**Hand-over note: six-axis arm for a robot rental firm**

I visited a firm that hires out assembly robots by the month. They want a six-axis industrial arm, 1,000 a year. Customers' staff are often new to robots, so arms get crashed, re-tooled weekly and moved between sites. It is a middle-priced product: cost matters, but accuracy sells the hire.

What they need:

- 7 kg payload, its centre up to 80 mm beyond the tool face and 80 mm off the flange's axis.
- 905 mm reach from the base axis to the wrist centre.
- Every axis able to run at 250 degrees a second; at least 400 degrees of turn at the base.
- Repeatability of 0.05 mm.
- Arm no heavier than 60 kg without tool.
- Their pedestals: top 300 x 400 mm, which must hold foot and sockets; four M8 on a 205 mm square, two 6 mm dowels 235 mm apart.
- Tool face to ISO 9409-1-31.5-4-M5.
- Their cabinets: six amplifiers, 200 V, motors totalling 2,450 W.
- Air at about 5 bar and 24 V signals available at the forearm, with no loose lines up to there.
- Indoor factory use, two shifts, IP40.
- The pose must hold when power fails, and positions must survive three months in store unpowered.
- After a full-speed, full-load run into the end of travel at base, shoulder or elbow, the arm should go back on hire with only cheap parts changed.
- Drive parts that wear out first changeable with the arm on its pedestal.

Each arm ships with a gripper for their demonstration: fitting a 0.5 kg model wheel, 210 mm across. It is held by a square block, 20 mm over its corners and 22 mm long, that ends in a 4 mm collar.

We have machining, sheet metal, welding, assembly and paint in house, and the usual outside foundries, forges, moulders, extruders, rubber firms, platers, heat treaters, board makers and drive suppliers.

**Design reasoning**

**What the load asks of each joint**

I start with the arm stretched level. Reach is 30 mm from base axis to shoulder axis, 445 mm of upper arm and 430 mm of forearm: 905 mm. The tool face lies 80 mm past the wrist centre and the load's centre 80 mm past that, so 7 kg acts 1.035 m from the shoulder: 7 x 9.81 x 1.035 = 71 N m. I estimate the links at another 95 N m, so J2 must hold about 165 N m. J3 sees 7 x 9.81 x 0.59 = 41 N m from the load and about 65 in all. At the wrist the load sits 160 mm out and 80 mm aside, 179 mm from the centre, which gives J4 and J5 12.3 N m. J6 holds 7 x 9.81 x 0.08 = 5.5 N m.

**Drives within 2,450 W**

One arcminute of play in a planetary gearbox moves the wrist by 905 x 0.00029 = 0.26 mm, five times the repeatability allowed. So all six joints get strain wave reducers. Those of J1 to J4 have hollow shafts, which at J1 and J4 also gives the cables a way through.

A motor could sit on each axis. At the shoulder a 1,000 W motor is 142 mm long, and from the cheek's outer face it would reach 219 mm to one side. Laid inside the link and joined by a toothed belt, it leaves the covers at 113 mm a side. I take belts everywhere.

| Axis | Motor | Belt x reducer | Rated N m | Held N m | Top speed, degrees a second |
|---|---|---|---|---|---|
| J1 | 750 W | 1.25 x 81 | 165 | none, upright | 288 |
| J2 | 1,000 W | 1.25 x 80 | 215 | 165 | 321 |
| J3 | 400 W | 1.25 x 80 | 82 | 65 | 360 |
| J4 | 100 W | 2 x 50 | 22 | 12.3 and the wrist | 337 |
| J5 | 100 W | 1 x 80 | 17.9 | 12.3 and the wrist | 450 |
| J6 | 100 W | 1 x 50 | 10 | 5.5 | 720 |

J2 works out as 3.18 N m x 100 x 0.68 efficiency, just inside the size 32 reducer's 217 N m mean. The next size down allows 82 and fails. J1 takes the same reducer and input pulley, but there the inner ring is the output, which makes 81 to 1. For J6, a motor of half the torque would hold only 5 N m.

J6's motor could ride in the wrist, but its 78 mm would push the load out until J5 held 17.2 of its 17.9 N m before the wrist's own weight. So it lies across the forearm beside J5's, and a belt, a cross shaft on the pitch axis and a pair of mitre gears carry its turn to the flange.

The 750 W and 100 W motors must be short builds, 100 and 78 mm long. One a third longer would rise from the base's ledge at 54 mm to about 187, above the column's top at 165, and would stick out of the forearm's side. These are made to order, so the rental firm must stock spares.

**Forks, with a belt side and a cable side**

Shoulder and upper arm end in forks with a 136 mm gap. The reducer sits at one cheek with the belt outside it. The other cheek has a hollow trunnion in a 60 x 78 x 10 bearing, and the harness passes through its 50 mm bore. A one-sided joint would be lighter but would put belt and cables on the same side. Only the reducer locates the joint: the trunnion has 0.4 mm of play in its cheek and is screwed down last, so the two bearings don't fight.

The links are seven sand castings in A356, with walls of mostly 5 to 6 mm. At 1,000 a year die-casting tools for links this large don't pay, and milling from solid wastes most of the block. Sand casting asks for 1.2 degrees of draft, 2.5 mm of stock on milled faces, and bosses under many of the threads. I call for T6 treatment, because as cast the metal yields at about 90 MPa and treated at about 165, and the stops need that.

Seven PC-ABS covers close the sides of shoulder, upper arm and forearm and the elbow's rear, moulded with 2.5 mm walls and 3 degrees of draft. Plates, lids and clamps are laser-cut steel. Shafts, trunnions and the tool flange are turned steel; the reducers' input pulleys are turned aluminium, since they spin at motor-like speed.

**Running into the ends of travel**

A fixed stop at the base allows less than one turn, and the brief asks for 400 degrees. So a loose steel ring on the shoulder's neck carries a dog. The ring slips 78 degrees each way before the shoulder pushes it round, until the dog meets a lug in the column. That gives 480 degrees. The stretched arm, about 14.2 kg m2 at 5.03 rad/s, brings 179 J, and one of two urethane buffers of 43 cm3 is to take it. A drive that still pushes at its 395 N m peak would add about 237 J over the 0.6 rad of a 40% squeeze, so how soon the controller cuts it counts too.

J2 is the hard one: about 13 kg m2 at 5.6 rad/s is 204 J, and the arm's weight can add to it. A urethane pad of 100 x 24 x 25 mm lies in a trough at each end, on a haunch that runs from cheek to cheek, and a bulkhead backs the upper arm's flanks. I estimate over 40 kN at the pad. That can make the castings yield locally and mark the bearings.

At J3, 20 mm acetal plugs in the fork meet lugs on the elbow. Drive peak and weight press them with (178 + 65) / 0.073 / 2 / (20 x 7.3) = 11 MPa. A crash crushes them: 63 J in 3 mm, or 21 kN on average. They come out from outside, under the covers.

**Nine lines through the middle**

Five motor cables, the encoder bus, the tool cable and two hoses go up a 27 mm sleeve in the waist, and all but J2's cable go on over the belt-free cheeks. Six of them cross J4, in a steel tube of 16 mm bore. With hoses cut to 4 mm there, they fill 98/256 = 38% of the tube. Clamps and clips grip each lead on both sides of every joint that it crosses up to J4, so no plug is pulled. The twist at J1 and J4 is more than I would give a jacketed cable, so the leads are loose, greased cores.

Valves and a tool socket sit in the forearm. The gripper's own cable runs outside from there, across J5 only, to a slip ring that leaves J6 free. The gripper's fingers have vees for the wheel's block and hook behind its collar, so the wheel doesn't hang on friction.

Three 1.2 Ah cells keep the encoders' counts: 3,600 h at 1 mA. Two would last 2,400 h against the 2,200 asked, which is too close for old cells.

**Building it and opening it again**

Motor, plate and pulley go in as a unit, and slots in the plate tension the belt. The order is base and J1 drive, stop ring, shoulder, upper arm, then forearm with wrist and elbow built on the bench, then harness and covers. Dowels have pulling threads, so the joints come apart again; at J4 the guard tube's bond must be broken first.

**Against the brief**

- Payload: met for holding on estimated link weights, with at least 15% in hand at each axis, also with the wrist tilted so that the load lies furthest out. The controller must slow a full load at full reach.
- Reach: met, 905 mm.
- Speed: met, 288 degrees a second at the slowest axis.
- Base turn: met, 480 degrees.
- Repeatability: to be tested.
- Mass: met on estimated weights, 51 kg.
- Pedestal: met for size, 262 x 359 mm over foot and sockets, and for bolts and dowels; open for their place. The sockets reach 228 mm behind the bolts' centre, and would overhang by 28 mm if that is the middle of the top. Does it lie within 172 mm of the front edge? If not, the sockets must move to the rear box's sides, since the J1 motor leaves no room to shorten the box so far.
- Tool face: met, four M5 on 31.5 mm, a 20 mm recess and a 5 mm dowel hole.
- Supply: met, 200 V and 2,450 W.
- Lines inside to the forearm, with air and 24 V there: met, by unions for 10 bar, seven M5 ports and a 19-pin socket.
- IP40: to be tested. A 1 mm wire must stay out, so the running seams are milled to 0.7 mm, which leaves 0.3 mm for tolerances; seams of 1 mm would let it in. On the belt side of J2 and J3 the cheek is as cast round its pad and stands 2.7 mm off the hub's rim, so there the reducer itself has to close the hub.
- Holding without power: every motor has a spring brake; to be tested.
- Three months in store: met with fresh cells, 150 days at 1 mA. They don't recharge, and one such store leaves 1,400 h, so new ones must go in before the next.
- Crash: J1 and J3 to be tested, once their castings, bearings and reducers are worked out for the loads above. J2 is missed: the pad stops the arm, but the worst crash means an overhaul. J2 needs stops with a longer stroke, worked out from what castings, bearings and reducer bear undamaged, and this costs some of its travel. J4 to J6 have no buffers and rely on the controller.
- Drive parts that wear first, which are the belts: missed in part. J2, J3, J5 and J6 change under their covers. J4's needs the harness drawn back, and for J1's the arm must also come off its pedestal. Could the pedestals be cut open under the base, so that J1's belt comes out from below? With its belt off a joint has no brake, so J2, J3 and J5 must first be pinned upright, through the holes in fork and hub that set their zero.
- Wheel gripper: met by shape; to be tested at speed.
- Two shifts: harness life under twist is the weak point, to be tested. The reducers' life is still to be calculated from their mean torque and speed.
- Price: not costed; I must do that before release.

J2's new stops are not in the model that follows. They must be in before I release the arm for production. By then the rental firm must also have answered on where its pedestals' bolts lie and on the opening in them, since without that opening J1's belt stays a miss.

design.py (build123d, millimetres) builds the pieces and their assembly, and ends with product, the parts list, where each made piece names the folder of its shop programs. Its other words: bodies: what moves as one, the first standing still; joins: how the copies of a body hold; joints: a tree, each at 0 in the pose drawn; stops: copies that meet at the end of a range; couples: gears, screws, belts and cables; followers: pushed along until they touch; cables: drawn only; order: each copy with the way it comes from, and how far; show: about six seconds of the product at work; stands: false if it is held, hung or bolted down; mounted: what a wall, door or bench holds; pushed: stays until it is moved on; yearly: how many are made in a year; spec: the ratings, loads, sizes and flows of such a product; drives: what moves each axis; tools: tool points with their payload. Part 1 of 5:

FILE: design.py
"""Six-axis industrial arm, 7 kg payload, 905 mm reach, with a wheel gripper. Each link is drawn facing -x, with its hinge along y."""
import math
from functools import cache
from typing import NamedTuple

from build123d import *


# ---------------------------------------------------------------- axes and pose
J2_AHEAD, J2_HEIGHT = 30, 395
UPPER_ARM, ELBOW_OFFSET, FOREARM, HAND = 445, 20, 430, 80
POSE = {"J1": 0, "J2": -33, "J3": 124, "J4": 82, "J5": 58, "J6": -3}  # from the upright, stretched arm
LIMITS = {"J1": (-240, 240), "J2": (-100, 135), "J3": (-136, 153), "J4": (-270, 270), "J5": (-120, 120), "J6": (-360, 360)}

# ---------------------------------------------------------------- all castings and covers
DRAFT, STOCK, WALL = 1.2, 2.5, 6  # draft, machining stock and wall of the castings
LEAD = 0.5  # lead-in of bores and pilots
EDGE_BREAK = 0.3  # the outer edges of the castings' milled faces are broken so much; it is not drawn
SEAM = 0.7  # running gap between two links; a 1 mm wire must stay out
FORK = 68  # half the gap of the shoulder's and the upper arm's fork
HUB = FORK - SEAM
CHEEK = 77  # machined outer face of a fork's wall
SEAT = 90  # cover seats of shoulder and upper arm
RIM, BOSS = 7, 14  # rim under a cover, and its screw bosses
BRACKET_PAD = (54, 24, 11.5)  # length, width, corner
COVER_WALL, COVER_DRAFT, COVER_FLOOR = 2.5, 3, 2.5
GATE_W, GATE_LAP, GATE_RELIEF = 6, 1.5, 1  # a cover's gate laps under its rim, and a relief so deep in the seat clears the vestige
THIN, MEDIUM, THICK, HEAVY = 1.9, 3.04, 4.76, 6.35  # sheet gauges

# ---------------------------------------------------------------- base
BASE_R, BASE_TOP = 89, 165
FOOT, FOOT_T, FOOT_R, FOOT_PITCH, FOOT_HOLE = 260, 16, 20, 205, 9
BOX_END, BOX_HALF, BOX_TOP = 205, 74, 161  # rear box
J1_SEAT, J1_DECK, J1_WELL, J1_LEDGE = 106.5, 14, 82, 54  # reducer seat, its deck, the well above it, motor ledge
HATCH_X, HATCH_L, HATCH_W, HATCH_RIM, HATCH_SUNK = 66, 240, 128, 10, 5  # opening in the underside
MOTOR_LID_X, MOTOR_LID, MOTOR_LID_HOLES, MOTOR_WAY = 146, (110, 136), (84, 124), (94, 112)  # lid over the J1 motor
PANEL_W, PANEL_RIM = 128, 10  # rear plates
SOCKET_PANEL, BATTERY_PANEL = (49, 74), (123, 70)  # their centre height and height
BELT_LID, BELT_LID_PITCH, BELT_WINDOW = (62, 42), 51, (38, 32)  # lid through which the J1 belt is checked on the standing robot
RIB_R, RIB_W, RIB_Z, RIBS = 102, 26, 149.5, (180, 90, 270)  # ribs up the column, in front and at both sides
FOOT_DOWEL, FOOT_DOWEL_PITCH = 6, 235  # two H7 holes that put the foot back in its place
EYEBOLTS = [(x, way * y) for x, y in ((-105, 70), (70, 105)) for way in (1, -1)]  # for DIN 580 M8; the arm is slung folded, J2 at -15 and J3 at 150

# ---------------------------------------------------------------- shoulder
SHOULDER_R, BARREL_R, SHOULDER_LEAN = 80, 65, 17.5
SADDLE, SADDLE_FRONT, SADDLE_REAR = 291, -48, 58  # floor between the cheeks
SKIRT = [(BASE_R, BASE_TOP + SEAM), (BASE_R - 1, 215), (80, 244), (40, 256)]  # radius, height
SKIRT_BLEND, SKIRT_BAND = 30, 5
SKIRT_LUG, SKIRT_PLUG = (99, 188, 16), (230, 181)  # reach, height and size of the lug in front; bearing and height of a blanked thread
SKIRT_PIP = (90.5, 176, 8)  # reach, height and size of the pip at the rear
NECK_D, NECK_FLOOR, SKIRT_FLOOR = 104, 9, 10
LID_L, LID_W, LID_HOLE, LID_SCREWS = 86, 102, 84, (54, 88)
LID_BEVEL, LID_LAND = 18, 0.4  # the lid's ends fall so many degrees to a land, which clears the arm on a squeezed pad

# ---------------------------------------------------------------- upper arm: circles (x, z, radius) that its outline runs round
ARM_HUB_R, ARM_COLLAR_R, ELBOW_R = 72, 80, 61
ARM_OUTLINE = [(0, 0, ARM_HUB_R), (-409, 275, 500), (0, UPPER_ARM, ELBOW_R), (-546, 180, -500)]
ARM_COVER_FOOT = (21, 246, 68)
ARM_COVER = [ARM_COVER_FOOT, (-310, 280, 400), (0, UPPER_ARM, ELBOW_R - 1)]
ARM_SIDE, ARM_WAIST, ARM_EDGE = 93, 64.5, 5  # half widths as cast, edge radius
ARM_FLARE = (79, 146)  # the waist widens between these radii about the cover's foot
ARM_THROAT = [(-91, 127), (-10, 316), (17, 316), (200, 126)]  # floor of the fork, sloped for both ends of J3
ARM_DISH_R, ARM_DISH = 112, 13.5  # its rear slope is dished, so that the folded forearm can roll
ARM_DISH_FALL = (45, 5)  # from so far down, the dish falls so many degrees more, which leaves room for the crush of J3's stops
ARM_COVER_SCREWS = [(-13, 495), (57, 414), (81, 284), (17, 186), (-41, 279), (-48, 395)]

# ---------------------------------------------------------------- elbow, extension, forearm: rows (x, half width, half height, half width of the top, depth of the chamfer)
ELBOW_FRONT, ELBOW_REAR, ELBOW_TAIL = -86, 66, 108
FOREARM_ROOT, WRIST_R = -186, 43
ELBOW_ROWS = [(ELBOW_FRONT - STOCK, 57, 57, 35, 22), (ELBOW_REAR + STOCK, 59, 65, 37, 25)]
ELBOW_COVER_SCREWS = [(41, 48), (-41, 48), (50, -19), (-50, -19)]  # y, and z from J4
ROOT_ROW = (56, 55, 34, 22)
FOREARM_ROWS = [(FOREARM_ROOT + 2 * STOCK, *ROOT_ROW), (-290, 56, 51, 38, 17), (-FOREARM, 56, WRIST_R, 40, 6)]
CORNER = 9
COLLARS, COLLAR_STEP = (-196, -177, -103), 1.2  # sides and chamfers fall back from the collars at the seams of forearm and extension
ELBOW_BOSS, ELBOW_BOSS_AT = (12, 22, 5), (59, 49, 65)  # a low boss beside each hub: length, width, corner; its face, degrees above the forearm's line, radius
FORE_SEAT, FORE_COVER_H, FORE_COVER_R, FORE_COVER_END, FORE_COVER_CORNER = 48, 8.5, 39.5, -210, 14
FORE_COVER_SCREWS = [(-219, 30), (-219, -30), (-365, 33), (-365, -33), (-464, 0)]
WRIST_HALF, FORE_GAP, FORE_THROAT = 31, 39, 54  # half widths of wrist and fork; throat behind J5
WRIST_FORK = WRIST_HALF + SEAM
NOSE_D, NOSE = 61, 49
PORTS = [(-236 - 14 * k, -6) for k in range(4)] + [(-243 - 14 * k, 6) for k in range(3)]  # air ports on top
PORT_D, PORT_FLAT, PORT_PROUD = 8, 50.5, 1  # they stand out of a milled flat, so that an M5 fitting seals on them
TOOL_SOCKET_X = -303

# ---------------------------------------------------------------- end stops and zero marks
OVERRUN, J1_OVERRUN = 0.3, 3  # degrees past the controller's limit at which a buffer is met; J1's lugs are as cast
# J1: a lug on the shoulder's neck pushes a loose ring by one of its two buffers, until the ring's dog meets a lug in the column.
# The stretched, loaded arm's 179 J squeeze a buffer by 40%, with 13 kN at the end
STOP_RING_D, STOP_RING_PLAY, NECK_LUG = 146, 0.3, 24  # the ring, its play, and the width of the neck's lug
DOG_R, DOG_T, DOG_TENON = 80, 12.7, (57, 11)  # the dog's reach and gauge; its tenon's radius and length
# two MAG welds hold the dog: a plug weld fills the slot under its tenon, and a 5 mm fillet, dressed flush with its flanks, joins its overhang to the ring's rim
BUFFER_W, BUFFER_H = 18, 25  # urethane rubber of 95 Shore A
DOG_LAG = 78  # the ring slips so far each way, which lets J1 pass half a turn
DOG_END = LIMITS["J1"][1] + J1_OVERRUN - DOG_LAG
# J2: a urethane pad at each end stops the stretched, loaded arm from full speed. It lies sunk in a trough
PAD_L, PAD_W, PAD_T, PAD_CORNER, PAD_PITCH, PAD_FLOOR = 100, 24, 25, 5, 70, 2
PADS = [(92, 10, 128.5), (-60, 10, 128.5)]  # about where the rear and the front one lie, seen from the upper arm that rests on them
PAD_PLAY, PAD_WALL = 0.3, 7  # the trough's milled wall takes the arm's drag toward the hub
PAD_FLARE, PAD_BULGE = 35, 3  # above that wall the trough opens by so many degrees, and at each end by so much, for the pad to bulge
PAD_SWING = (4.7, 5)  # degrees past J2's limits for which the shoulder leaves the arm room
HAUNCH_GAP, HAUNCH_CORNER = 2, 9  # the haunches under the pads clear the J2 motor and the lid's opening
HAUNCH_FEET = [(250, 52), (237, 16)]  # the height at which the rear and the front one turn to the wall, and the degrees at which they fall
BULKHEAD_Z, BULKHEAD_T, BULKHEAD_GUSSET = 127, 8, 5  # it backs both flanks of the upper arm where they meet the pads
BULKHEAD_WAY, BULKHEAD_EDGE = (60, 44, 16, 16, -34), 3  # the harness's way through it: length, width, corner, x, y; the radius of its edges
# J3: an acetal plug lies in each end of a block that is cast on each cheek. Two plugs bear the drive's peak at 11 MPa;
# the loaded forearm's 63 J crush them by 3 mm, and they are then renewed from outside
J3_STOP_R, J3_STOP_Y, J3_STOP_FACE = 73, 60, 79  # the plugs' circle and their two ends
STOP_PLUG_D, STOP_PLUG_HEAD = 20, (24, 2)  # a screw's head laps each plug's head
LUG_RISE, LUG_HALF, ELBOW_LUG = 18.5, 18, (24, 32, 4)  # the elbow's lugs meet them: degrees above the forearm's line and from there to a plug; length, width, corner
ZERO_PIN, ZERO_R, ZERO_KEY = 4, {"J2": 49, "J3": 49, "J5": 34}, 5  # at zero a pin passes through the idle cheek into the hub, or a key into the notches across a seam

# ---------------------------------------------------------------- bought drive units
PITCH = {3: 0.5, 4: 0.7, 5: 0.8, 6: 1, 8: 1.25, 10: 1.5}
CLEAR = {3: 3.4, 4: 4.5, 5: 5.5}


class Reducer(NamedTuple):
    """Strain wave unit. The outer ring's flange seats on z = 0; the inner ring's face lies at z = face."""
    name: str
    ratio: int
    od: float
    flange: float
    pcd: float
    m: int
    body: float
    depth: float
    tail: float
    face: float
    ring: float
    ring_pcd: float
    ring_n: int
    ring_m: int
    shaft: float
    bore: float
    shaft_pcd: float
    shaft_n: int
    shaft_m: int
    grams: tuple

    @property
    def dowel(self):
        return max(self.ring_m, 4)


class Motor(NamedTuple):
    """AC servo motor. Its face lies on z = 0, and the shaft points up."""
    name: str
    square: float
    pilot: float
    pcd: float
    m: int
    flange: float
    shaft: float
    shaft_l: float
    key: float
    lengths: tuple  # stator, brake, encoder
    grams: tuple  # stator, rotor, brake, encoder


class Form(NamedTuple):
    """An HTD profile: the belt's round tooth, and the pulley's flared groove with its rounded tips."""
    land: float  # inside the pitch line
    back: float  # outside it
    tooth_r: float
    tooth_h: float
    groove_r: float
    groove_h: float
    tip_r: float
    flare: float


class Belt(NamedTuple):
    """HTD belt drive."""
    pitch: int
    width: int
    teeth: int
    driven: int
    driver: int

    def radius(self, teeth):
        return teeth * self.pitch / (2 * math.pi)

    @property
    def span(self):
        big, small = self.radius(self.driven), self.radius(self.driver)
        free = self.pitch * self.teeth - math.pi * (big + small)
        return (free + math.sqrt(free ** 2 - 8 * (big - small) ** 2)) / 4


# the hollow shafts are tapped at both ends, and the front end is drawn like the rear
R32 = Reducer("strain wave reducer, hollow hat unit 32, high torque, 80 to 1, 217 N m mean, peak 395 N m, 4800 rpm", 80, 147, 11, 132, 5, 115, 32.5, 7, 25, 97, 72, 12, 5, 54, 36, 45, 6, 4, (3060, 900, 400))
R25 = Reducer("strain wave reducer, hollow hat unit 25, high torque, 80 to 1, 82 N m, peak 178 N m", 80, 115, 9, 102, 4, 90, 27.5, 6, 21, 76, 57, 12, 4, 42, 29, 35.5, 6, 3, (1428, 420, 200))
R20 = Reducer("strain wave reducer, hollow hat unit 20, high torque, 50 to 1, 33 N m, peak 73 N m", 50, 95, 8, 84, 3, 74, 25.5, 6, 19, 62, 46, 8, 4, 34, 21, 27.5, 4, 3, (938, 276, 120))
R17 = Reducer("strain wave reducer, flat hat unit 17 without input bearings, generator with D-bore 8 H6, 80 to 1, 19 N m mean, peak 29 N m", 80, 80, 7, 73, 3, 64, 7, 0.5, 12, 54, 44, 8, 3, 25, 8, 0, 0, 4, (270, 120, 40))
# All motors have standard faces and shaft diameters, and the 1000 W and the 400 W a catalogue's length. The 750 W and the 100 W are the short
# builds that servo makers supply to robot makers, a quarter under a catalogue's length, which is all that base and forearm take
M1000 = Motor("AC servo motor 1000 W 200 V 3.18 N m 6000 rpm, with 24 V spring brake, 17 bit absolute encoder and M5 cable boss", 80, 70, 90, 5, 8, 19, 32, 6, (90, 32, 20), (1900, 800, 650, 150))
M750 = Motor("AC servo motor, short robot build, 750 W 200 V 2.39 N m 6000 rpm, with 24 V spring brake and 17 bit absolute encoder", 80, 70, 90, 5, 8, 19, 32, 6, (58, 24, 18), (1500, 650, 600, 150))
M400 = Motor("AC servo motor 400 W 200 V 1.27 N m 6500 rpm, with 24 V spring brake, 17 bit absolute encoder and M5 cable boss", 60, 50, 70, 4, 7.5, 14, 24, 5, (68, 30, 20), (800, 350, 400, 100))
M100 = Motor("AC servo motor, short robot build, 100 W 200 V 0.32 N m 6500 rpm, with 24 V spring brake and 17 bit absolute encoder", 40, 30, 46, 3, 5, 8, 17, 0, (46, 18, 14), (280, 110, 160, 50))
BELTS = {"J1": Belt(5, 15, 86, 40, 32), "J2": Belt(5, 15, 100, 40, 32), "J3": Belt(5, 9, 113, 30, 24),
         "J4": Belt(3, 6, 52, 40, 20), "J5": Belt(3, 6, 138, 32, 32), "J6": Belt(3, 6, 82, 20, 20)}
HTD = {3: Form(0.38, 0.8, 0.87, 1.17, 0.91, 1.28, 0.3, 8), 5: Form(0.57, 1.1, 1.52, 2.06, 1.62, 2.16, 0.48, 6)}  # ISO 13050 H3M and H5M

J3_MOTOR_LEAN, J4_MOTOR_LEAN = 4.5, 7  # of the belts from the links' upright
J2_LEDGE, J3_LEDGE, J4_LEDGE, WRIST_LEDGE = 72.5, 70, -51, 35.5  # motor faces
SLIDE = 2  # travel of a motor plate each way
PLATES = {80: (84, 108, 38, HEAVY, (-9, 9), 47.5), 60: (64, 90, 18, THICK, (-14, 14), 38), 40: (40, 65, 14, MEDIUM, (0,), 27)}  # by the motor's face: length, width, corner, gauge, slots along and across
SHAFT_SUNK = 0.5  # a reducer's input shaft ends this far under its inner ring
PILOT = 2  # depth of a locating pilot
BIG_BEARING, WRIST_BEARING, SHAFT_BEARING = (60, 78, 10), (40, 52, 7), (8, 16, 5)  # 6812, 6808 and 688
INPUT_BEARING, PULLEY_BEARING, TUBE_BEARING = (8, 22, 7), (8, 19, 6), (17, 23, 4)  # 608, 698 beside the cross shaft's pulley, and 6703
SHAFT_SEAL, INPUT_SEAL = (8, 14, 4), (10, 18, 4)  # lip seals of the cross shaft and of J5's input shaft
CORD, GLAND_W, GLAND_DEEP = 1.5, 2, 1.15  # the wrist's O-rings are squeezed 23% and fill 77% of their grooves
TRUNNION_WAY, TRUNNION_D, TRUNNION_T, TRUNNION_PCD, TRUNNION_BORE = 66, 88, 4, 78, 50
TRUNNION_PLAY, WRIST_PLAY = 0.4, 0.2  # a fork's support bearing finds the reducer's axis within this play, and is then screwed or bonded there
PULL_DOWEL_L, PULL_THREADS = 16, {4: (2.5, 0.45), 5: (3, 0.5)}  # the reducers' dowels are drawn out by a thread in their end
# a diamond pin's nose: its length, how much it is under size, and its lands as a part of its diameter. It takes up 0.1 each way along the radius
DIAMOND_L, DIAMOND_PLAY, DIAMOND_LAND = 7.5, 0.04, 0.2
J4_WALL, ROOT_WALL, ROOT_PILOT, ROOT_PCD = 11, 11, 50, 62
J5_WALL, J5_LIP, CHANNEL = 38, 1.5, 43.5  # screw face, bearing lip and belt channel in the forearm's cheeks
INPUT_END, INPUT_SEAT, INPUT_TOP = 22.5, 41.5, 44  # J5's input housing from the wrist's middle: its pilot's end and both faces of its flange
INPUT_BODY, INPUT_FLANGE, INPUT_WASHER = 28, 52, (12, 1)  # its diameters, and the washer that holds the wave generator
GREASE_PLUG_Z = 38.5  # the sealed wrist holds 35 cm3 of the reducers' grease, changed through a plug on each side; 40 K raise it to 0.16 bar, and its seals bear 0.5
RING_PILOT, RING_PCD, WRIST_WALL = 23, 31, 12
J6_PILOT, J6_PCD, J6_FACE, J6_RING = 40, 53, 21, 42  # cup reducer behind the flange
SLEEVE_D, SLEEVE_BORE, SLEEVE_FLANGE, SLEEVE_PCD, SLEEVE_END = 31, 27, 48, 40, 29
TUBE_D, TUBE_WALL, TUBE_START, TUBE_END = 18, 1, -203, -52.25  # the guard tube through J4
TUBE_JOURNALS = (21, 12)  # its ends are ground to the bearing's bore: in the forearm's root, and up to the bearing's shoulder
GROMMET_D, GROMMET_SOCKET, GROMMET_BORE, GROMMET_GRIP, GROMMET_LIP = 19.5, 16.4, 15, 3, 1.5  # rubber bushes over both edges of the tube

CLAMP_PITCH, CLAMP_W, CLAMP_GAP, BASE_CLAMP_X = 78, 14, 8, 106  # harness clamps in the base and the idle cheeks
COMB_L, COMB_W, COMB_WEB, COMB_GRIP = 62, 10, 1.5, 0.85  # their rubber combs, whose notches are this part of a cable's diameter
# the harness in the order in which it lies flat: diameter, place in the waist's sleeve, place in the guard tube
HARNESS = {"J2": (7, (-9, 2.5), None), "J3": (6, (-3.5, -9.5), None), "J4": (4, (-4.5, 6.5), None),
           "J5": (4, (1, -8), (-4.4, -1.4)), "J6": (4, (-2, 10), (0, -4.6)), "tool": (5, (2.5, 5), (0, 0)),
           "encoders": (3, (4, -9.5), (-2.7, 3.7)), "supply air": (6, (8, 6), (2.7, 3.7)), "exhaust air": (6, (10, -2), (4.4, -1.4))}
# places in the round bundle that crosses J3
ELBOW_BUNDLE = {"J4": (-1, -5.1), "J5": (-3.5, 3.8), "J6": (4.7, 2.3), "tool": (0.9, 4.6), "encoders": (0.1, 0.7), "supply air": (-4, -1.2), "exhaust air": (3.3, -2.6)}
# rubber-lined P-clips, each 1.2 to 1.4 under its bundle; by bore: distance to the M5 screw and arc of the liner
CLIP_SIZES = {8: (12.5, 281), 9: (13, 283), 12: (13.5, 289), 13: (14, 290)}
CLIP_W, CLIP_T, CLIP_LEGS, CLIP_LINER, CLIP_WIDE = 12, 0.8, 1.8, 1.5, 14.4  # band, its gauge and both its legs; liner and its width
MOTOR_CLIPS, ELBOW_CLIP, TUBE_CLIP = {M1000: 9, M400: 8}, 13, 12  # behind J1 and J2, behind J3, and on both sides of J4
CLINCH_D, CLINCH_H, CLINCH_SHANK = 8.7, 2, 6.4  # self-clinching M5 nuts take the clips on the elbow's bracket
FORE_CLIP_X, CLIP_RIB = -221, 9  # the forearm's clip stands on a rib that hangs from the roof
PLUGS, PLUG_IN, PLUG_OUT = {80: (10, 18), 60: (10, 13), 40: (8, 11)}, 5, 6  # by the motor's face: one plug takes its power lead and the bus in and out
MOTOR_CLIP_OFF = 15  # from a socket's mouth to the middle of the motor's clip
FORE_HOSE = 4  # the hoses are thinner from the elbow on, so that the guard tube is 38% full
WAIST_BOW, ELBOW_SAG = 16, 12  # slack for the twist of J1 and J4
# the bracket in the elbow's rear opening, at which the forearm's leads are plugged in: y, and z from J4
BRACKET_FOOT, BRACKET_SCREWS, BRACKET_UNIONS = (-27, -60, 24), [(-2, -55), (-22, -55)], [(-4, 10), (-4, -8)]
COUPLER_AT, COUPLER_CUT, COUPLER_PITCH, COUPLER_DEEP, COUPLER_WAYS = (-19, -2), (10, 34), 42, 9, {"J5": 11, "J6": 0, "tool": -11}
SHIELD_Y, SHIELD_L, SHIELD_Z, BEND_R = 8, 92, (-44, 7), 2  # its other leg lies between the leads and J3's input shaft
TAB_Y, TAB_L, TAB_Z = -30, 16, (-5, 21)  # a tab to the rear takes the clip of J3's bundle
TAB_CLIP_X, SHIELD_CLIP_X = 9, -54  # the two clips, from the bracket's foot
LANE_WIDTHS = [d + COMB_WEB for d, *_ in HARNESS.values()]
LANES = {name: sum(LANE_WIDTHS[:k]) + (LANE_WIDTHS[k] - sum(LANE_WIDTHS)) / 2 for k, name in enumerate(HARNESS)}
INPUT_PULLEYS = {"J2": (R32, 28, 15.7, 33, 6.5), "J3": (R25, 20.5, 11, 25, 0), "J4": (R20, 20.5, 7.5, 19, 0)}  # reducer, belt's middle, face, bore, recess
MITRE_TEETH, MITRE_MODULE, MITRE_FACE, MITRE_BACK, MITRE_SCREW, MITRE_SPIRAL = 20, 1, 4.5, 21, 16, 35
SHAFT_FLAT = 3.5  # on 8 mm shafts, from the axis
FLANGE_D, FLANGE_PCD, FLANGE_RECESS, FLANGE_DOWEL = 40, 31.5, 20, 5  # ISO 9409-1-31.5-4-M5
FLANGE_T, FLANGE_SCREWS = HAND - NOSE - J6_FACE, (75, 105, 165, 195, 255, 285)
PRESS = 0.02  # the hole that holds an m6 dowel is reamed this much under size
BOND, FLOAT = 0.03, 0.4  # play for retaining compound round a bearing, and end float of a support bearing on its journal
FIT = 0.03  # a pilot is this much under its H7 bore
SNUG, K5 = 0.01, 0.005  # play of a ground pilot or interference of a ground housing; interference of a ground k5 journal

# ---------------------------------------------------------------- gripper and wheel
ADAPTER_D, ADAPTER_T = 56, 12
GRIPPER_L, GRIPPER_W, GRIPPER_H, GRIPPER_FOOT, GRIPPER_HOLES, JAW_H, STROKE = 76, 32, 46, 5, (16, 43), 4, 7
FINGER_L, FINGER_W, FINGER_H, FINGER_T, FINGER_HOLES = 22, 18, 24, 7, [(16, -4), (16, 4)]
KNOB, KNOB_H, VEE = 20, 22, 5  # the square block on the wheel's hub, over its corners, and the fingers' vees that take two of its corners
KNOB_COLLAR, WHEEL_GAP = 4, 2  # the block ends in a round collar that the fingers hook behind, so that no load hangs on friction
SLIP_D, SLIP_LEAD = 68, 31  # a flat slip ring round the flange takes the gripper's lead across J6
SLIP_BACK, SLIP_SEAT, SLIP_SPLIT, SLIP_FRONT, SLIP_SOCKET = -19.5, -11.5, -6, -0.5, (44, -14)  # its faces from the flange's, and its socket's end
GRIPPER_PLUG = (12, 26)  # foot and elbow of the gripper's angled plug
TYRE_D, TYRE_W, WHEEL_D, SPOKES = 210, 56, 172, 5

# ---------------------------------------------------------------- electrics on the base's rear plates
SOCKETS_X, SOCKET_CUT, SOCKET_PITCH, SOCKET_DEEP = (-35, 1), (22, 38), 47, 17
UNIONS, UNION_HOLE, EARTH_STUD = [(27, -13), (46, -13)], 12.5, (36, 16)
BOARD_X, BOARD_L, BOARD_W, BOARD_T, BOARD_HOLES, STANDOFF = -20, 64, 46, 1.6, (56, 38), 6
HOLDER_X, HOLDER_PITCH, CELL_HEIGHT, CELL_D, CELL_L = 33, 15.5, 13.5, 14.5, 25

J2_MOTOR = (-J2_AHEAD + BELTS["J2"].span * math.sin(math.radians(SHOULDER_LEAN)), J2_HEIGHT - BELTS["J2"].span * math.cos(math.radians(SHOULDER_LEAN)))
SHOULDER_OUTLINE = [(-J2_AHEAD, J2_HEIGHT, SHOULDER_R), (*J2_MOTOR, BARREL_R)]
SHOULDER_COVER = [(x, z, r - 1) for x, z, r in SHOULDER_OUTLINE]
SHOULDER_COVER_SCREWS = [(-60, 459), (40, 407), (62, 303), (34, 189), (-52, 261), (-92, 360)]

X, Y, Z = Vector(1, 0, 0), Vector(0, 1, 0), Vector(0, 0, 1)
UP, DOWN = (Align.CENTER, Align.CENTER, Align.MIN), (Align.CENTER, Align.CENTER, Align.MAX)
TAPER = math.tan(math.radians(DRAFT))


# ================================================================ sketch helpers
def at(x, y, z, way=Z, across=None):
    """A place whose z points along way and whose x points along across."""
    return Plane((x, y, z), across or (Y if abs(way.X) > 0.9 else X), way).location


def polar(radius, degrees):
    return radius * math.cos(math.radians(degrees)), radius * math.sin(math.radians(degrees))


def circle_of(place, pcd, count, start=0):
    return [place * Pos(*polar(pcd / 2, start + 360 * k / count)) for k in range(count)]


def corners_of(place, length, width):
    return [place * Pos(i * length / 2, j * width / 2) for i, j in ((-1, -1), (1, -1), (1, 1), (-1, 1))]


def raised(places, height):
    return [place * Pos(0, 0, height) for place in places]


def side(y):
    """The plane at y, with x and z as its sketch axes."""
    return Plane.XZ.offset(-y)


def outline(circles, inset=0):
    """Arcs and tangents, anticlockwise round circles (x, y, r); a negative r is a hollow."""
    circles = [(Vector(x, y), r - inset) for x, y, r in circles]
    pairs = list(zip(circles, circles[1:] + circles[:1]))
    normals = [math.degrees(math.atan2((b - a).Y, (b - a).X) - math.acos((r - s) / (b - a).length)) for (a, r), (b, s) in pairs]
    edges = []
    for k, ((a, r), (b, s)) in enumerate(pairs):
        sweep = (normals[k] - normals[k - 1]) % 360 - 360 * (r < 0)
        edges.append(Edge.make_three_point_arc(*(a + polar(r, normals[k - 1] + sweep * part) for part in (0, 0.5, 1))))
        edges.append(Edge.make_line(a + polar(r, normals[k]), b + polar(s, normals[k])))
    return Wire(edges)


def rounded(points):
    """A closed outline through corners (x, y) or (x, y, radius)."""
    ends, edges = [], []
    for before, here, after in zip(points[-1:] + points[:-1], points, points[1:] + points[:1]):
        p, radius = Vector(*here[:2]), here[2] if len(here) > 2 else 0
        u, v = ((Vector(*q[:2]) - p).normalized() for q in (before, after))
        half = math.radians(u.get_angle(v)) / 2
        run = radius / math.tan(half)
        ends.append((p + u * run, p + (u + v).normalized() * (radius / math.sin(half) - radius) if radius else None, p + v * run))
    for (a, middle, b), (c, _, _) in zip(ends, ends[1:] + ends[:1]):
        edges += [Edge.make_three_point_arc(a, middle, b)] if middle is not None else []
        edges.append(Edge.make_line(b, c))
    return Wire(edges)


def oblong(length, width, radius, x=0, y=0):
    """The corner circles of a rounded rectangle."""
    return [(x + i * (length / 2 - radius), y + j * (width / 2 - radius), radius) for i, j in ((-1, -1), (1, -1), (1, 1), (-1, 1))]


def drafted(place, circles, height, inset=0, draft=DRAFT):
    """A block on an outline; inset holds at its top, and it widens toward its foot."""
    foot = inset - height * math.tan(math.radians(draft))
    block = Solid.extrude(Face(outline(circles, foot)), Z * height)
    return place * block.draft([f for f in block.faces() if abs(f.normal_at().Z) < 0.5], Plane.XY, draft)


def slab(circles, half, inset=0):
    """A body across y on an outline in x and z, drafted both ways from the parting."""
    near = drafted(Plane.XZ.location, circles, half, inset)
    return near.fuse(near.mirror(Plane.XZ))


def turned(points, place=Location()):
    """A body of revolution about z through corners (radius, z) or (radius, z, blend)."""
    return place * Solid.revolve(Plane.XZ * Face(rounded(points)), 360, Axis.Z)


def sector(place, r0, r1, half, height):
    """A part of a ring that reaches half degrees to each side of place's x."""
    section = Plane.XZ * Face(rounded([(r0, 0), (r1, 0), (r1, height), (r0, height)]))
    return place * Rot(0, 0, -half) * Solid.revolve(section, 2 * half, Axis.Z)


def stub(place, d, height, draft=2):
    """A drafted round boss, d across at its top."""
    return place * Solid.make_cone(d / 2 + height * math.tan(math.radians(draft)), d / 2, height)


def across(wire, y0, y1):
    """An outline in x and z, extruded from y0 to y1."""
    return Solid.extrude(side(y0) * Face(wire), Y * (y1 - y0))


def octagon(w, h, top, chamfer_z, inset=0):
    """Corners of the chamfered section of elbow and forearm; top and bottom rise to the parting."""
    corner, ridge = max(CORNER - inset, 3), top * TAPER
    w, h, top, flank = w - inset, h - inset, top - 0.4 * inset, h - chamfer_z - 0.4 * inset
    half = [(0, -h - ridge), (top, -h, corner), (w, -flank, corner), (w, flank, corner), (top, h, corner)]
    return half + [(-p[0], -p[1], *p[2:]) for p in half]


def beam(rows, inset=0, height=0):
    """A loft along x through chamfered sections."""
    return Solid.make_loft([Plane((x, 0, height), Y, X) * rounded(octagon(*row, inset)) for x, *row in rows], ruled=True)


def row_at(rows, x):
    a, b = next((a, b) for a, b in zip(rows, rows[1:]) if min(a[0], b[0]) <= x <= max(a[0], b[0]))
    return tuple(u + (v - u) * (x - a[0]) / (b[0] - a[0]) for u, v in zip(a, b))


def creases(part, least=25):
    """The edges at which two faces meet at an angle."""
    normals = {}
    for face in part.faces():
        for edge in face.edges():
            if edge.length > 1e-3:
                normals.setdefault(edge, []).append(face.normal_at(edge @ 0.5))
    return ShapeList(edge for edge, n in normals.items() if len(n) == 2 and n[0].get_angle(n[1]) > least)


# ================================================================ outer bodies of the links
ARM_BRACKET_AT, ELBOW_BRACKET_AT = at(86.5, 0, 153, X), at(-72, 0, ELBOW_OFFSET + 59.5, Z, Y)  # seats for a user's brackets


def on_ribs(radius):
    return [at(*polar(radius, angle), RIB_Z, Vector(*polar(1, angle)), Z) for angle in RIBS]


def arm_past(limit, degrees):
    """The upper arm's place in the shoulder, so many degrees past a limit of J2."""
    return Pos(-J2_AHEAD, 0, J2_HEIGHT) * Rot(0, -limit - math.copysign(degrees, limit), 0)


def pad_seat(limit, x, y, z):
    """The seat of a J2 pad, square to the upper arm's flank at the end of its travel; its x points away from the hub."""
    flank, near = outline(ARM_OUTLINE, (abs(y) - ARM_SIDE) * TAPER).closest_points(Vertex(x, z, 0))
    up = Vector((flank - near).X, 0, (flank - near).Y).normalized()
    return arm_past(limit, OVERRUN) * at(flank.X, y, flank.Y, up - Y * TAPER, Y.cross(up) * math.copysign(1, x)) * Pos(0, 0, -PAD_T)


def on_lug(y, turn=0, radius=J3_STOP_R):
    """A place on the elbow's side, turn degrees above the middle of its lug."""
    x, z = polar(1, 180 - LUG_RISE - turn)
    return at(radius * x, y, radius * z, Y * math.copysign(1, y), Vector(x, 0, z))


def on_fork(y, bearing, radius=J3_STOP_R):
    """A place in a cheek of the upper arm; its x points away from J3."""
    x, z = polar(1, bearing)
    return at(radius * x, y, UPPER_ARM + radius * z, Y * math.copysign(1, y), Vector(x, 0, z))


PAD_SEATS = [pad_seat(limit, *pad) for limit, pad in zip(LIMITS["J2"], PADS)]
J3_STOPS = [90 + limit - LUG_RISE + math.copysign(OVERRUN + LUG_HALF, limit) for limit in LIMITS["J3"]]  # bearings of the plugs
J3_BLOCK, J3_BLOCK_HALF = sum(J3_STOPS) / 2 + 180, 180 - (J3_STOPS[1] - J3_STOPS[0]) / 2
STOP_Z = J1_SEAT + R32.face - 3  # the stop ring lies on the reducer's outer ring
NECK_STEP = STOP_Z + HEAVY + STOP_RING_PLAY


def bracket_pad(place, stock=0):
    return drafted(place * Pos(0, 0, -5), oblong(*BRACKET_PAD), 5 + stock, draft=15)


def fork_gap(floor, half, radius, grow=0):
    """The room between two cheeks above a floor line; grow adds a wall."""
    wire = rounded([*floor, (floor[-1][0], 700), (floor[0][0], 700)])
    with BuildPart() as gap:
        add(across(wire.offset_2d(grow, kind=Kind.INTERSECTION) if grow else wire, -half - grow, half + grow))
        fillet([e for e in gap.edges() if abs(e.center().Y) > half - 1 and e.bounding_box().max.Z < 600], radius + grow)
    return gap.part


def shoulder_gap(grow=0):
    floor = [(SADDLE_FRONT - 90, SADDLE - 90), (SADDLE_FRONT, SADDLE, 7), (SADDLE_REAR, SADDLE, 24), (SADDLE_REAR + 90, SADDLE - 60)]
    return fork_gap(floor, FORK + 2, 6, grow)


def arm_gap(grow=0):
    a, b, c, d = ARM_THROAT
    slope = at(c[0], 0, c[1], Vector(d[0] - c[0], 0, d[1] - c[1]).normalized(), Y)
    floor = Pos(0, -ARM_DISH, ARM_DISH_FALL[0])
    steeper = slope * floor * Rot(ARM_DISH_FALL[1], 0, 0) * floor.inverse()
    with BuildSketch() as dish:
        with Locations((0, ARM_DISH_R - ARM_DISH)):
            Circle(ARM_DISH_R + 0.75 * grow)  # the wall is thinner here, to clear the motor
        Rectangle(2 * (56 + grow), 50, mode=Mode.INTERSECT)
    return fork_gap([a, (*b, 18), (*c, 25), d], FORK + 2, 22, grow) + [place * Pos(0, 0, -60) * Solid.extrude(dish.face(), Z * 280) for place in (slope, steeper)]


@cache
def base_skin():
    with BuildPart() as base:
        add(stub(Pos(0, 0, -STOCK), 2 * BASE_R, BASE_TOP + 2 * STOCK, DRAFT))
        add(drafted(Pos(0, 0, -STOCK), oblong(BOX_END + 2, 2 * BOX_HALF, 9, x=BOX_END / 2 + 1), BOX_TOP + STOCK))
        fillet([e for e in creases(base.part) if e.length > BOX_TOP and abs(e.center().Z - BOX_TOP / 2) < 10], 12)
        rib = prism(Pos(0, 0, -20), [(0, 0, RIB_W / 2), (FOOT_T - RIB_Z, 0, RIB_W / 2 + (RIB_Z - FOOT_T) * TAPER)], 25)
        add([place * rib.split(Plane((0, 0, 0), z_dir=Z + X * TAPER), Keep.BOTTOM) for place in on_ribs(RIB_R)])
        add(drafted(Pos(0, 0, -STOCK), oblong(FOOT, FOOT, FOOT_R), FOOT_T + STOCK, draft=3))
    return base.part


def pad_boss(seat):
    """The ledge under a J2 pad, drafted both ways from the parting."""
    corners = [(*tuple((seat * Pos(x, 0, z)).position)[::2], r) for x, z, r in oblong(2 * PAD_W, 2 * PAD_T, 2, x=-PAD_W / 2, y=-PAD_WALL)]
    near, far = (seat.position.Y + way * PAD_L / 2 for way in (-1, 1))
    return slab(corners if seat.position.X > 0 else corners[::-1], far).split(side(near), Keep.BOTTOM)


def pad_trough(seat):
    """The cored room for a J2 pad and its bulge, open away from the hub."""
    flare = [(-PAD_W / 2 - (z - PAD_WALL) * math.tan(math.radians(PAD_FLARE)), z) for z in (PAD_T, STOCK)]
    return seat * across(rounded([*flare, (PAD_W, STOCK), (PAD_W, PAD_T)]), -PAD_L / 2 - PAD_BULGE, PAD_L / 2 + PAD_BULGE)


@cache
def shoulder_skin():
    (r0, z0), *blends, (r1, z1) = SKIRT
    neck_end = J1_SEAT + R32.face - 2 * STOCK
    with BuildPart() as shoulder:
        add(slab(SHOULDER_OUTLINE, SEAT + STOCK))
        add(turned([(0, neck_end), (NECK_D / 2 + 2, neck_end), (NECK_D / 2 + 2, z0 - 4, 3), (r0, z0 - 2), *((r, z, SKIRT_BLEND) for r, z in blends), (r1, z1), (0, z1)], Rot(0, 0, 90)))
        add(slab(oblong(30, 36, 2, x=13 - STOP_RING_D / 2, y=NECK_STEP + 16), NECK_LUG / 2))  # lug that pushes the stop ring
        add([slab(oblong(2 * lug, lug, 3, x=way * (reach - lug), y=height), lug / 2) for way, (reach, height, lug) in ((-1, SKIRT_LUG), (1, SKIRT_PIP))])
        add([pad_boss(seat) for seat in PAD_SEATS])
    return shoulder.part


@cache
def arm_body(inset=0):
    """The bowed slab, narrowed to a waist below the covers."""
    x, z, _ = ARM_COVER_FOOT
    wide, slim, (r0, r1) = ARM_SIDE - 1.5 * inset, ARM_WAIST - inset, (r - inset / 4 for r in ARM_FLARE)
    flare = [(r0 - 20, wide + 20 * (wide - slim) / (r1 - r0)), (r1, slim, 70), (400, slim), (400, 130), (r0 - 20, 130)]
    with BuildPart() as arm:
        add(slab(ARM_OUTLINE, wide, inset))
        scoop = at(x, 0, z, Y) * Solid.revolve(Plane.XZ * Face(rounded(flare)), 180, Axis.Z)
        add([scoop, scoop.mirror(Plane.XZ)], mode=Mode.SUBTRACT)
        fillet(creases(arm.part, 10) - creases(arm.part, 40), 25)
        fillet(creases(arm.part, 40), ARM_EDGE)
    return arm.part


@cache
def upper_arm_skin():
    collar = FORK - R32.face
    with BuildPart() as arm:
        add(arm_body())
        add(turned([(0, 14), (50, 14), (ARM_HUB_R, collar - 24), (ARM_COLLAR_R + 0.8, collar - 10, 8), (ARM_COLLAR_R, HUB + STOCK), (0, HUB + STOCK)], at(0, 0, 0, Y, Z)))
        add(stub(at(0, 10 - HUB, 0, -Y), 2 * ELBOW_R - 6, 10 + STOCK))
        add(bracket_pad(ARM_BRACKET_AT))
    return arm.part


@cache
def elbow_skin():
    with BuildPart() as elbow:
        add(beam(ELBOW_ROWS, height=ELBOW_OFFSET))
        add([stub(at(0, 0, 0, way, Z), 2 * ELBOW_R, HUB + STOCK, DRAFT) for way in (Y, -Y)])
        add(bracket_pad(ELBOW_BRACKET_AT, 1.6))
        add([drafted(on_lug(way * (HUB - 14), radius=J3_STOP_R - 4), oblong(*ELBOW_LUG), 14 + STOCK, draft=3) for way in (1, -1)])
        face, rise, radius = ELBOW_BOSS_AT
        add([drafted(on_lug(way * (face - 8), rise - LUG_RISE, radius), oblong(*ELBOW_BOSS), 8, draft=10) for way in (1, -1)])
    return elbow.part


def collar_edge(row, way):
    """A collar's last section, and the slimmer one that follows it along way."""
    x, w, h, top, chamfer_z = row
    return [row, (x + way * COLLAR_STEP, w - COLLAR_STEP, h, top - COLLAR_STEP, chamfer_z)][::way]


@cache
def extension_skin():
    _, front, rear = ((x, *ROOT_ROW) for x in COLLARS)
    return beam([(FOREARM_ROOT - STOCK, *ROOT_ROW), *collar_edge(front, 1), *collar_edge(rear, -1), (ELBOW_FRONT - SEAM + STOCK, *ROOT_ROW)])


@cache
def forearm_skin():
    x, w, h, top, chamfer_z = FOREARM_ROWS[-1]
    upper_half = [(w, 0), *octagon(w, h, top, chamfer_z)[3:8], (-w, 0)]
    with BuildPart() as forearm:
        add(beam(sorted(FOREARM_ROWS + collar_edge(row_at(FOREARM_ROWS, COLLARS[0]), -1), reverse=True)))
        revolve(Plane((x, 0, 0), Y, X) * Face(rounded(upper_half)), Axis((x, 0, 0), -Y), 180)
    return forearm.part


def forearm_gap(grow=0):
    """The fork's throat, bevelled for both ends of J5."""
    throat = FORE_THROAT - FOREARM + grow
    bevel = [(throat + 32, -70), (throat, -26, 12), (throat, 26, 12), (throat + 32, 70)]
    with BuildPart() as gap:
        add(across(rounded([(-FOREARM - 70, -70), *bevel, (-FOREARM - 70, 70)]), -FORE_GAP - grow, FORE_GAP + grow))
        fillet([e for e in gap.edges() if abs(e.center().Y) > FORE_GAP - 1 and e.bounding_box().min.X > throat - 1], 5)
    return gap.part


@cache
def wrist_skin():
    with BuildPart() as wrist:
        add([stub(at(0, 0, 0, way), 2 * WRIST_R, WRIST_HALF + STOCK, DRAFT) for way in (Y, -Y)])
        with Locations(at(0, 0, 0, -X, Z)):
            Cylinder(NOSE_D / 2, NOSE + STOCK, align=UP)
    return wrist.part


def crown(place, along, across_r, height, inset=0):
    """A barrel whose top lies height above place, with one radius along x and another across."""
    half = 0.9 * math.sqrt(along ** 2 - (along - across_r) ** 2)
    sag = along - inset - math.sqrt((along - inset) ** 2 - half ** 2)
    top, axis = height - inset, height - across_r
    a, b = (-half, top - sag), (half, top - sag)
    profile = Wire([Edge.make_three_point_arc(a, (0, top), b), *Wire.make_polygon([b, (half, axis), (-half, axis), a], close=False).edges()])
    spindle = Axis((0, 0, axis), X)
    return place * Solid.revolve((Plane.XZ * Face(profile)).rotate(spindle, -60), 120, spindle)


def dome(wire, top, edge, inset):
    """A cover's outside, or with inset the room in it: drafted sides under a crown, with a round edge."""
    block = Solid.extrude(Face(wire), Z * 50)
    with BuildPart() as body:
        add(block.draft([f for f in block.faces() if abs(f.normal_at().Z) < 0.5], Plane.XY, COVER_DRAFT))
        add(top, mode=Mode.INTERSECT)
        fillet([e for e in creases(body.part) if e.center().Z > 0.1], edge - inset)
    return body.part


@cache
def shoulder_dome(inset=0):
    middle = Pos(-J2_AHEAD, J2_HEIGHT) * Rot(0, 0, SHOULDER_LEAN - 90) * Pos(70, 0)
    return dome(outline(SHOULDER_COVER, inset), crown(middle, 2400, 700, 23, inset), 6, inset)


@cache
def arm_dome(inset=0):
    return dome(outline(ARM_COVER, inset), crown(Pos(11, 365) * Rot(0, 0, 96), 1300, 420, 20, inset), 4, inset)


@cache
def elbow_dome(inset=0):
    corners = [(*p[:2], 12 - inset) for p in octagon(*row_at(ELBOW_ROWS, ELBOW_REAR)[1:], inset) if len(p) > 2]
    return dome(rounded(corners), crown(Location(), 500, 125, ELBOW_TAIL - ELBOW_REAR, inset), 8, inset)


@cache
def forearm_dome(inset=0):
    x, z = FORE_COVER_END - FORE_COVER_CORNER, FORE_COVER_R - FORE_COVER_CORNER
    circles = [(-FOREARM, 0, FORE_COVER_R), (x, -z, FORE_COVER_CORNER), (x, z, FORE_COVER_CORNER)]
    return dome(outline(circles, inset), Solid.make_cylinder(600 - inset, 400, Plane((-520, 0, FORE_COVER_H - 600), Y, X)), 4.5, inset)

# ================================================================ machined features; the tool comes down each place's z
def prism(place, circles, height):
    wire = outline(circles) if len(circles) > 1 else Pos(*circles[0][:2]) * Wire.make_circle(circles[0][2])
    return place * Solid.extrude(Face(wire), Z * height)


def disc(d):
    return [(0, 0, d / 2)]


def rod(place, d, length):
    return prism(place, disc(d), length)


class Facing(NamedTuple):
    """An open face within an outline; band is the width of a rim."""
    name: str
    place: Location
    circles: list
    band: float = 0
    stock: float = 2 * STOCK

    def solids(self):
        return [prism(self.place, [(x, y, r + 4) for x, y, r in self.circles], self.stock)]


class Pocket(NamedTuple):
    """A pocket whose floor lies at place."""
    name: str
    place: Location
    circles: list
    stock: float
    band: float = 0

    def solids(self):
        return [prism(self.place, self.circles, self.stock)]


class Bore(NamedTuple):
    """A bore whose mouth lies at place, opened from a hole of diameter was. A fit is finished to IT7 and has a lead-in."""
    name: str
    place: Location
    d: float
    depth: float
    was: float = 0
    fit: bool = False

    def solids(self):
        r = self.d / 2
        mouth = [(r, -LEAD), (r + LEAD, 0)] if self.fit else [(r, 0)]
        return [turned([(0, -self.depth), (r, -self.depth), *mouth, (0, 0)], self.place)]


class Spigot(NamedTuple):
    """A round pilot that is left standing on a face at place."""
    name: str
    place: Location
    d: float
    height: float
    face_d: float

    def solids(self):
        r, h, far = self.d / 2, self.height, self.face_d / 2
        return [turned([(r, 0), (far, 0), (far, h), (r - LEAD, h), (r, h - LEAD)], self.place)]


class Flanks(NamedTuple):
    """The two pads inside a fork, whose axis is place's y."""
    name: str
    place: Location
    half: float
    pad_d: float

    def solids(self):
        reach = self.pad_d / 2 + 2
        return [self.place * Pos(-reach, -self.half, -reach) * Solid.make_box(2 * reach, 2 * self.half, 2 * reach)]


class BackFace(NamedTuple):
    """A screw face on the far side of a wall, cut through its bore."""
    name: str
    place: Location
    d: float
    stock: float = 4

    def solids(self):
        return [rod(self.place, self.d, -self.stock)]


class Vee(NamedTuple):
    """A right-angled groove whose root runs along place's x."""
    name: str
    place: Location
    depth: float
    length: float

    def solids(self):
        section = Plane.YZ * Face(rounded([(0, 0), (self.depth, self.depth), (-self.depth, self.depth)]))
        return [self.place * Solid.extrude(section, X * self.length)]


class Spots(NamedTuple):
    """Counterbores whose floors lie at places."""
    name: str
    places: list
    d: float
    stock: float = 2 * STOCK

    def solids(self):
        return [rod(place, self.d, self.stock) for place in self.places]


class Holes(NamedTuple):
    """Drilled holes, or reamed ones with a lead-in."""
    name: str
    places: list
    d: float
    depth: float
    reamed: bool = False

    def solids(self):
        r = self.d / 2
        mouth = [(r, -LEAD), (r + LEAD, 0)] if self.reamed else [(r, 0)]
        hole = turned([(0, 0), (0, -self.depth - 0.18 * self.d), (r, -self.depth), *mouth])
        return [place * hole for place in self.places]


class Threads(NamedTuple):
    """Tapped holes, drilled two pitches deeper than the thread."""
    name: str
    places: list
    m: int
    depth: float
    fine: float = 0

    @property
    def pitch(self):
        return self.fine or PITCH[self.m]

    @property
    def drill(self):
        return round(self.m - self.pitch, 1)

    def solids(self):
        core, drilled = self.drill / 2, self.depth + 2 * self.pitch
        hole = turned([(0, 0), (0, -drilled - 0.36 * core), (core, -drilled), (core, -self.depth), (self.m / 2, -self.depth), (self.m / 2, 0)])
        return [place * hole for place in self.places]


class Grooves(NamedTuple):
    """The HTD grooves of a pulley, down from place."""
    name: str
    place: Location
    belt: Belt
    teeth: int
    depth: float

    @property
    def tip(self):
        return self.belt.radius(self.teeth) - HTD[self.belt.pitch].land

    def profile(self, off=0):
        """One groove about x, anticlockwise from tip to tip, or the line that runs off away from it."""
        form = HTD[self.belt.pitch]
        root = Vector(self.tip - form.groove_h + form.groove_r, 0)
        along, into = Vector(*polar(1, form.flare)), Vector(*polar(1, form.flare + 90))
        foot = root + into * (form.groove_r + form.tip_r)
        nose = foot + along * (math.sqrt((self.tip - form.tip_r) ** 2 - foot.dot(into) ** 2) - foot.dot(along))
        left = [root + into * (form.groove_r - off)] + [nose + way.normalized() * (form.tip_r + off) for way in (-into, nose.normalized() - into, nose)]
        right = [Vector(p.X, -p.Y) for p in left]
        return [Edge.make_three_point_arc(*right[:0:-1]), Edge.make_line(right[1], right[0]), Edge.make_three_point_arc(right[0], root - X * (form.groove_r - off), left[0]),
                Edge.make_line(*left[:2]), Edge.make_three_point_arc(*left[1:])]

    def solids(self):
        edges = self.profile()
        start, end = edges[0] @ 0, edges[-1] @ 1
        groove = Solid.extrude(Face(Wire([*edges, *Wire.make_polygon([end, end + X, start + X, start], close=False).edges()])), Z * -self.depth)
        return [self.place * Rot(0, 0, 360 * k / self.teeth) * groove for k in range(self.teeth)]


class Gland(NamedTuple):
    """An O-ring's groove round a pilot of diameter d, with its middle at z."""
    d: float
    z: float

    def solids(self):
        root, low, high = self.d / 2 - GLAND_DEEP, self.z - GLAND_W / 2, self.z + GLAND_W / 2
        return [turned([(root, low), (self.d / 2, low), (self.d / 2, high), (root, high)])]


def machined(blank, features):
    with BuildPart() as piece:
        add(blank)
        for feature in features:
            add(feature.solids(), mode=Mode.SUBTRACT)
    return piece.part


# ================================================================ places that links, drives and screws share
def on_cheek(points, y):
    return [at(x, y, z, Y * math.copysign(1, y)) for x, z in points]


def on_chamfers(x, radius):
    return [Rot(45 + 90 * k, 0, 0) * Pos(x, 0, radius) for k in range(4)]


def flange_screws(seat, unit):
    return circle_of(seat, unit.pcd, 12)


def ring_screws(place, unit):
    return circle_of(place, unit.ring_pcd, unit.ring_n)


def ring_dowels(place, unit, piloted=False):
    """Their x points away from the axis. A ring that a pilot centres takes only the first."""
    return [place * Rot(0, 0, turn + 180 / unit.ring_n) * Pos(unit.ring_pcd / 2, 0) for turn in ((0,) if piloted else (0, 180))]


def from_behind(places, wall):
    return [place * at(0, 0, -wall, -Z) for place in places]


def plate_screws(place, motor):
    *_, along, half = PLATES[motor.square]
    return [place * Pos(x, y) for x in along for y in (-half, half)]


def plate_room(motor):
    length, width, corner, *_ = PLATES[motor.square]
    return oblong(length + 2 * SLIDE + 1, width + 1, corner)


def motor_window(motor):
    return oblong(motor.square + 2 * SLIDE + 4, motor.square + 4, motor.square / 10)


def motor_sockets(motor):
    """The mouths of a motor's sockets; x points toward the shaft."""
    stator, brake, cap = motor.lengths
    mouths = [(-0.5, 0, -X)] if motor is M100 else [(-0.345, 0.2, Y)] + [(-0.345, -0.2, -Y)] * (motor is M750)
    return [at(x * motor.square, y * motor.square, -stator - brake - cap / 2, way, Z) for x, y, way in mouths]


def clip_height(d):
    """From a clip's seat to the middle of its bundle. The bundle runs along the seat's y, and the screw lies toward its x."""
    return d / 2 + CLIP_LINER + CLIP_T


def clip_screw(seat, d):
    return seat * Pos(CLIP_SIZES[d][0], 0)


def motor_clip_seat(motor):
    return motor_sockets(motor)[0] * at(clip_height(MOTOR_CLIPS[motor]), 0, MOTOR_CLIP_OFF, -X, Y)


J2_AXIS, J3_AXIS, J5_AXIS = (-J2_AHEAD, J2_HEIGHT), (0, UPPER_ARM), (-FOREARM, 0)
J3_MOTOR = tuple(a + b for a, b in zip(J3_AXIS, polar(BELTS["J3"].span, J3_MOTOR_LEAN - 90)))
J4_MOTOR = polar(BELTS["J4"].span, 90 + J4_MOTOR_LEAN)
# each motor's face; it slides along x, toward its reducer
MOTOR_AT = {"J1": at(BELTS["J1"].span, 0, J1_LEDGE, -Z, -X),
            "J2": at(J2_MOTOR[0], J2_LEDGE, J2_MOTOR[1], Y, Z),
            "J3": at(J3_MOTOR[0], J3_LEDGE, J3_MOTOR[1], Y, Z.rotate(Axis.Y, -J3_MOTOR_LEAN)),
            "J4": at(J4_LEDGE, J4_MOTOR[0], ELBOW_OFFSET + J4_MOTOR[1], -X, -Z),
            "J5": at(BELTS["J5"].span - FOREARM, WRIST_LEDGE, 0, Y, -X),
            "J6": at(BELTS["J6"].span - FOREARM, -WRIST_LEDGE, 0, -Y, -X)}
# each reducer's seat, in the link that holds its outer ring; J5's screws straddle the gear way
SEAT_AT = {"J1": at(0, 0, J1_SEAT), "J2": at(0, FORK - R32.face, 0, Y), "J3": at(0, FORK - R25.face, 0, Y),
           "J4": at(ELBOW_FRONT + PILOT - R20.face, 0, 0, X), "J5": at(0, WRIST_FORK - R17.face, 0, Y) * Rot(0, 0, 15), "J6": at(-NOSE, 0, 0, -X, Z)}

HATCH_AT = at(HATCH_X, 0, HATCH_SUNK, -Z)
HATCH_HOLES = [(x * (HATCH_L / 2 - 14), y * (HATCH_W + HATCH_RIM) / 2) for x in (-1, 0, 1) for y in (-1, 1)]
PANEL_AT = {panel: at(BOX_END, 0, panel[0], X) for panel in (SOCKET_PANEL, BATTERY_PANEL)}
MOTOR_LID_AT = at(MOTOR_LID_X, 0, BOX_TOP)
BELT_LID_AT = at(88, -BOX_HALF - 0.5, 42, -Y)
EARTH_AT, BOND_AT = at(36, -108, FOOT_T - 2), at(125, 56, J1_LEDGE - HEAVY - 10.5, -Z, -X)  # bare earthing faces on the foot and under the motor's shelf
J1_POSTS = from_behind(plate_screws(MOTOR_AT["J1"], M750), -HEAVY)
NECK_AT = at(0, 0, J1_SEAT + R32.face + NECK_FLOOR)
LID_AT = at(0, 0, SADDLE)
J4_SCREWS_AT = at(ELBOW_FRONT + J4_WALL, 0, ELBOW_OFFSET, X)
ELBOW_COVER_AT = at(ELBOW_REAR, 0, ELBOW_OFFSET, X)
ROOT_SCREWS_AT = at(FOREARM_ROOT + ROOT_WALL, 0, 0, X)
ROOT_DOWEL_AT = at(FOREARM_ROOT, 0, -ROOT_PCD / 2, X)  # a spigot centres the forearm, and a diamond pin between two blind holes clocks it
NOTCH_R = ROOT_ROW[1] + 2  # middle of the notches on top of the forearm's seams
PLUG_R = 58.5  # floor of the blanked bracket threads in the chamfers
EXTENSION_PLUGS, FOREARM_PLUGS = on_chamfers(-109, PLUG_R) + on_chamfers(-172, PLUG_R), on_chamfers(-201, PLUG_R)
VALVE_AT = at(-257, 0, 43)
VALVE_SCREWS, VALVE_SCREW_Z, VALVE_INLETS = [(0, 17), (0, -17)], 49, [(15, -5), (15, 5)]
TOOL_SOCKET_AT = at(TOOL_SOCKET_X, 0, 49)
INPUT_AT = at(-FOREARM, INPUT_SEAT, 0, Y)
SHOULDER_CLAMP_AT = at(-J2_AHEAD, -SEAT, J2_HEIGHT, -Y) * Rot(0, 0, SHOULDER_LEAN) * Pos(0, -85)
ARM_CLAMP_AT = at(12, -SEAT, 355, -Y)
TAB_CLIP_AT = at(TAB_Y - THIN, TAB_Z[1] - 5, TAB_CLIP_X, -X, -Y)  # on the elbow's bracket
SHIELD_CLIP_AT = at(SHIELD_Y, -ELBOW_SAG, SHIELD_CLIP_X, -X, -Y)
BRACKET_CLIPS = [(TAB_CLIP_AT, ELBOW_CLIP), (SHIELD_CLIP_AT, TUBE_CLIP)]
FORE_CLIP_AT = at(FORE_CLIP_X, -clip_height(TUBE_CLIP), 0, Y, Z)
# each cover's gate, where its rim is widest; x points outward
SHOULDER_GATE, ARM_GATE = (Pos(x + r, z) for x, z, r in (SHOULDER_COVER[1], ARM_COVER[1]))
ELBOW_GATE = Pos(row_at(ELBOW_ROWS, ELBOW_REAR)[1], 0)
FORE_GATE = at((FORE_COVER_END - FOREARM - FORE_COVER_R) / 2, FORE_COVER_R, 0, Z, Y)


def clamp_screws(place=Location()):
    return circle_of(place, CLAMP_PITCH, 2)


def input_housing_screws(place):
    """They lie between the inner ring's screws."""
    return circle_of(place, R17.ring_pcd, 4, -180 / R17.ring_n)


def panel_screws(panel, place=Location()):
    return corners_of(place, PANEL_W - HATCH_RIM, panel[1] - 3 * PANEL_RIM)


def lid_screws(place=Location()):
    return corners_of(place, *LID_SCREWS)


def pad_screws(place=Location()):
    return circle_of(place, PAD_PITCH, 2, 90)


def zero_notch(place):
    """Half the seat of the zeroing key, in a face at a seam; place's x points outward."""
    return Pocket("zero notch", place * Pos(0, 0, -ZERO_KEY / 2), oblong(12, ZERO_KEY, ZERO_KEY / 2 - 0.05), ZERO_KEY / 2)


def zero_hole(place, depth=6):
    return Holes("zero pin", [place], ZERO_PIN, depth, reamed=True)


def outer_ring_seat(name, seat, unit, mouth, land, through=False):
    """The well, bore and threads that take a reducer's outer ring. The threads are blind, or go through the land."""
    return [Bore(f"{name} flange well", seat * Pos(0, 0, mouth), unit.od + 1, mouth, unit.body - 2 * STOCK),
            Bore(f"{name} reducer seat", seat, unit.body, land, unit.body - 2 * STOCK, fit=True),
            Threads(f"{name} outer ring", flange_screws(seat, unit), unit.m, land + 2 if through else 2 * unit.m + 1)]


def bearing_seat(name):
    _, od, width = BIG_BEARING
    mouth = at(0, -HUB, 0, -Y)
    return [Bore(f"{name} cable way", mouth, od - 5, width + 6, od - 10), Bore(f"{name} bearing seat", mouth, od + BOND, width, od - 5, fit=True)]
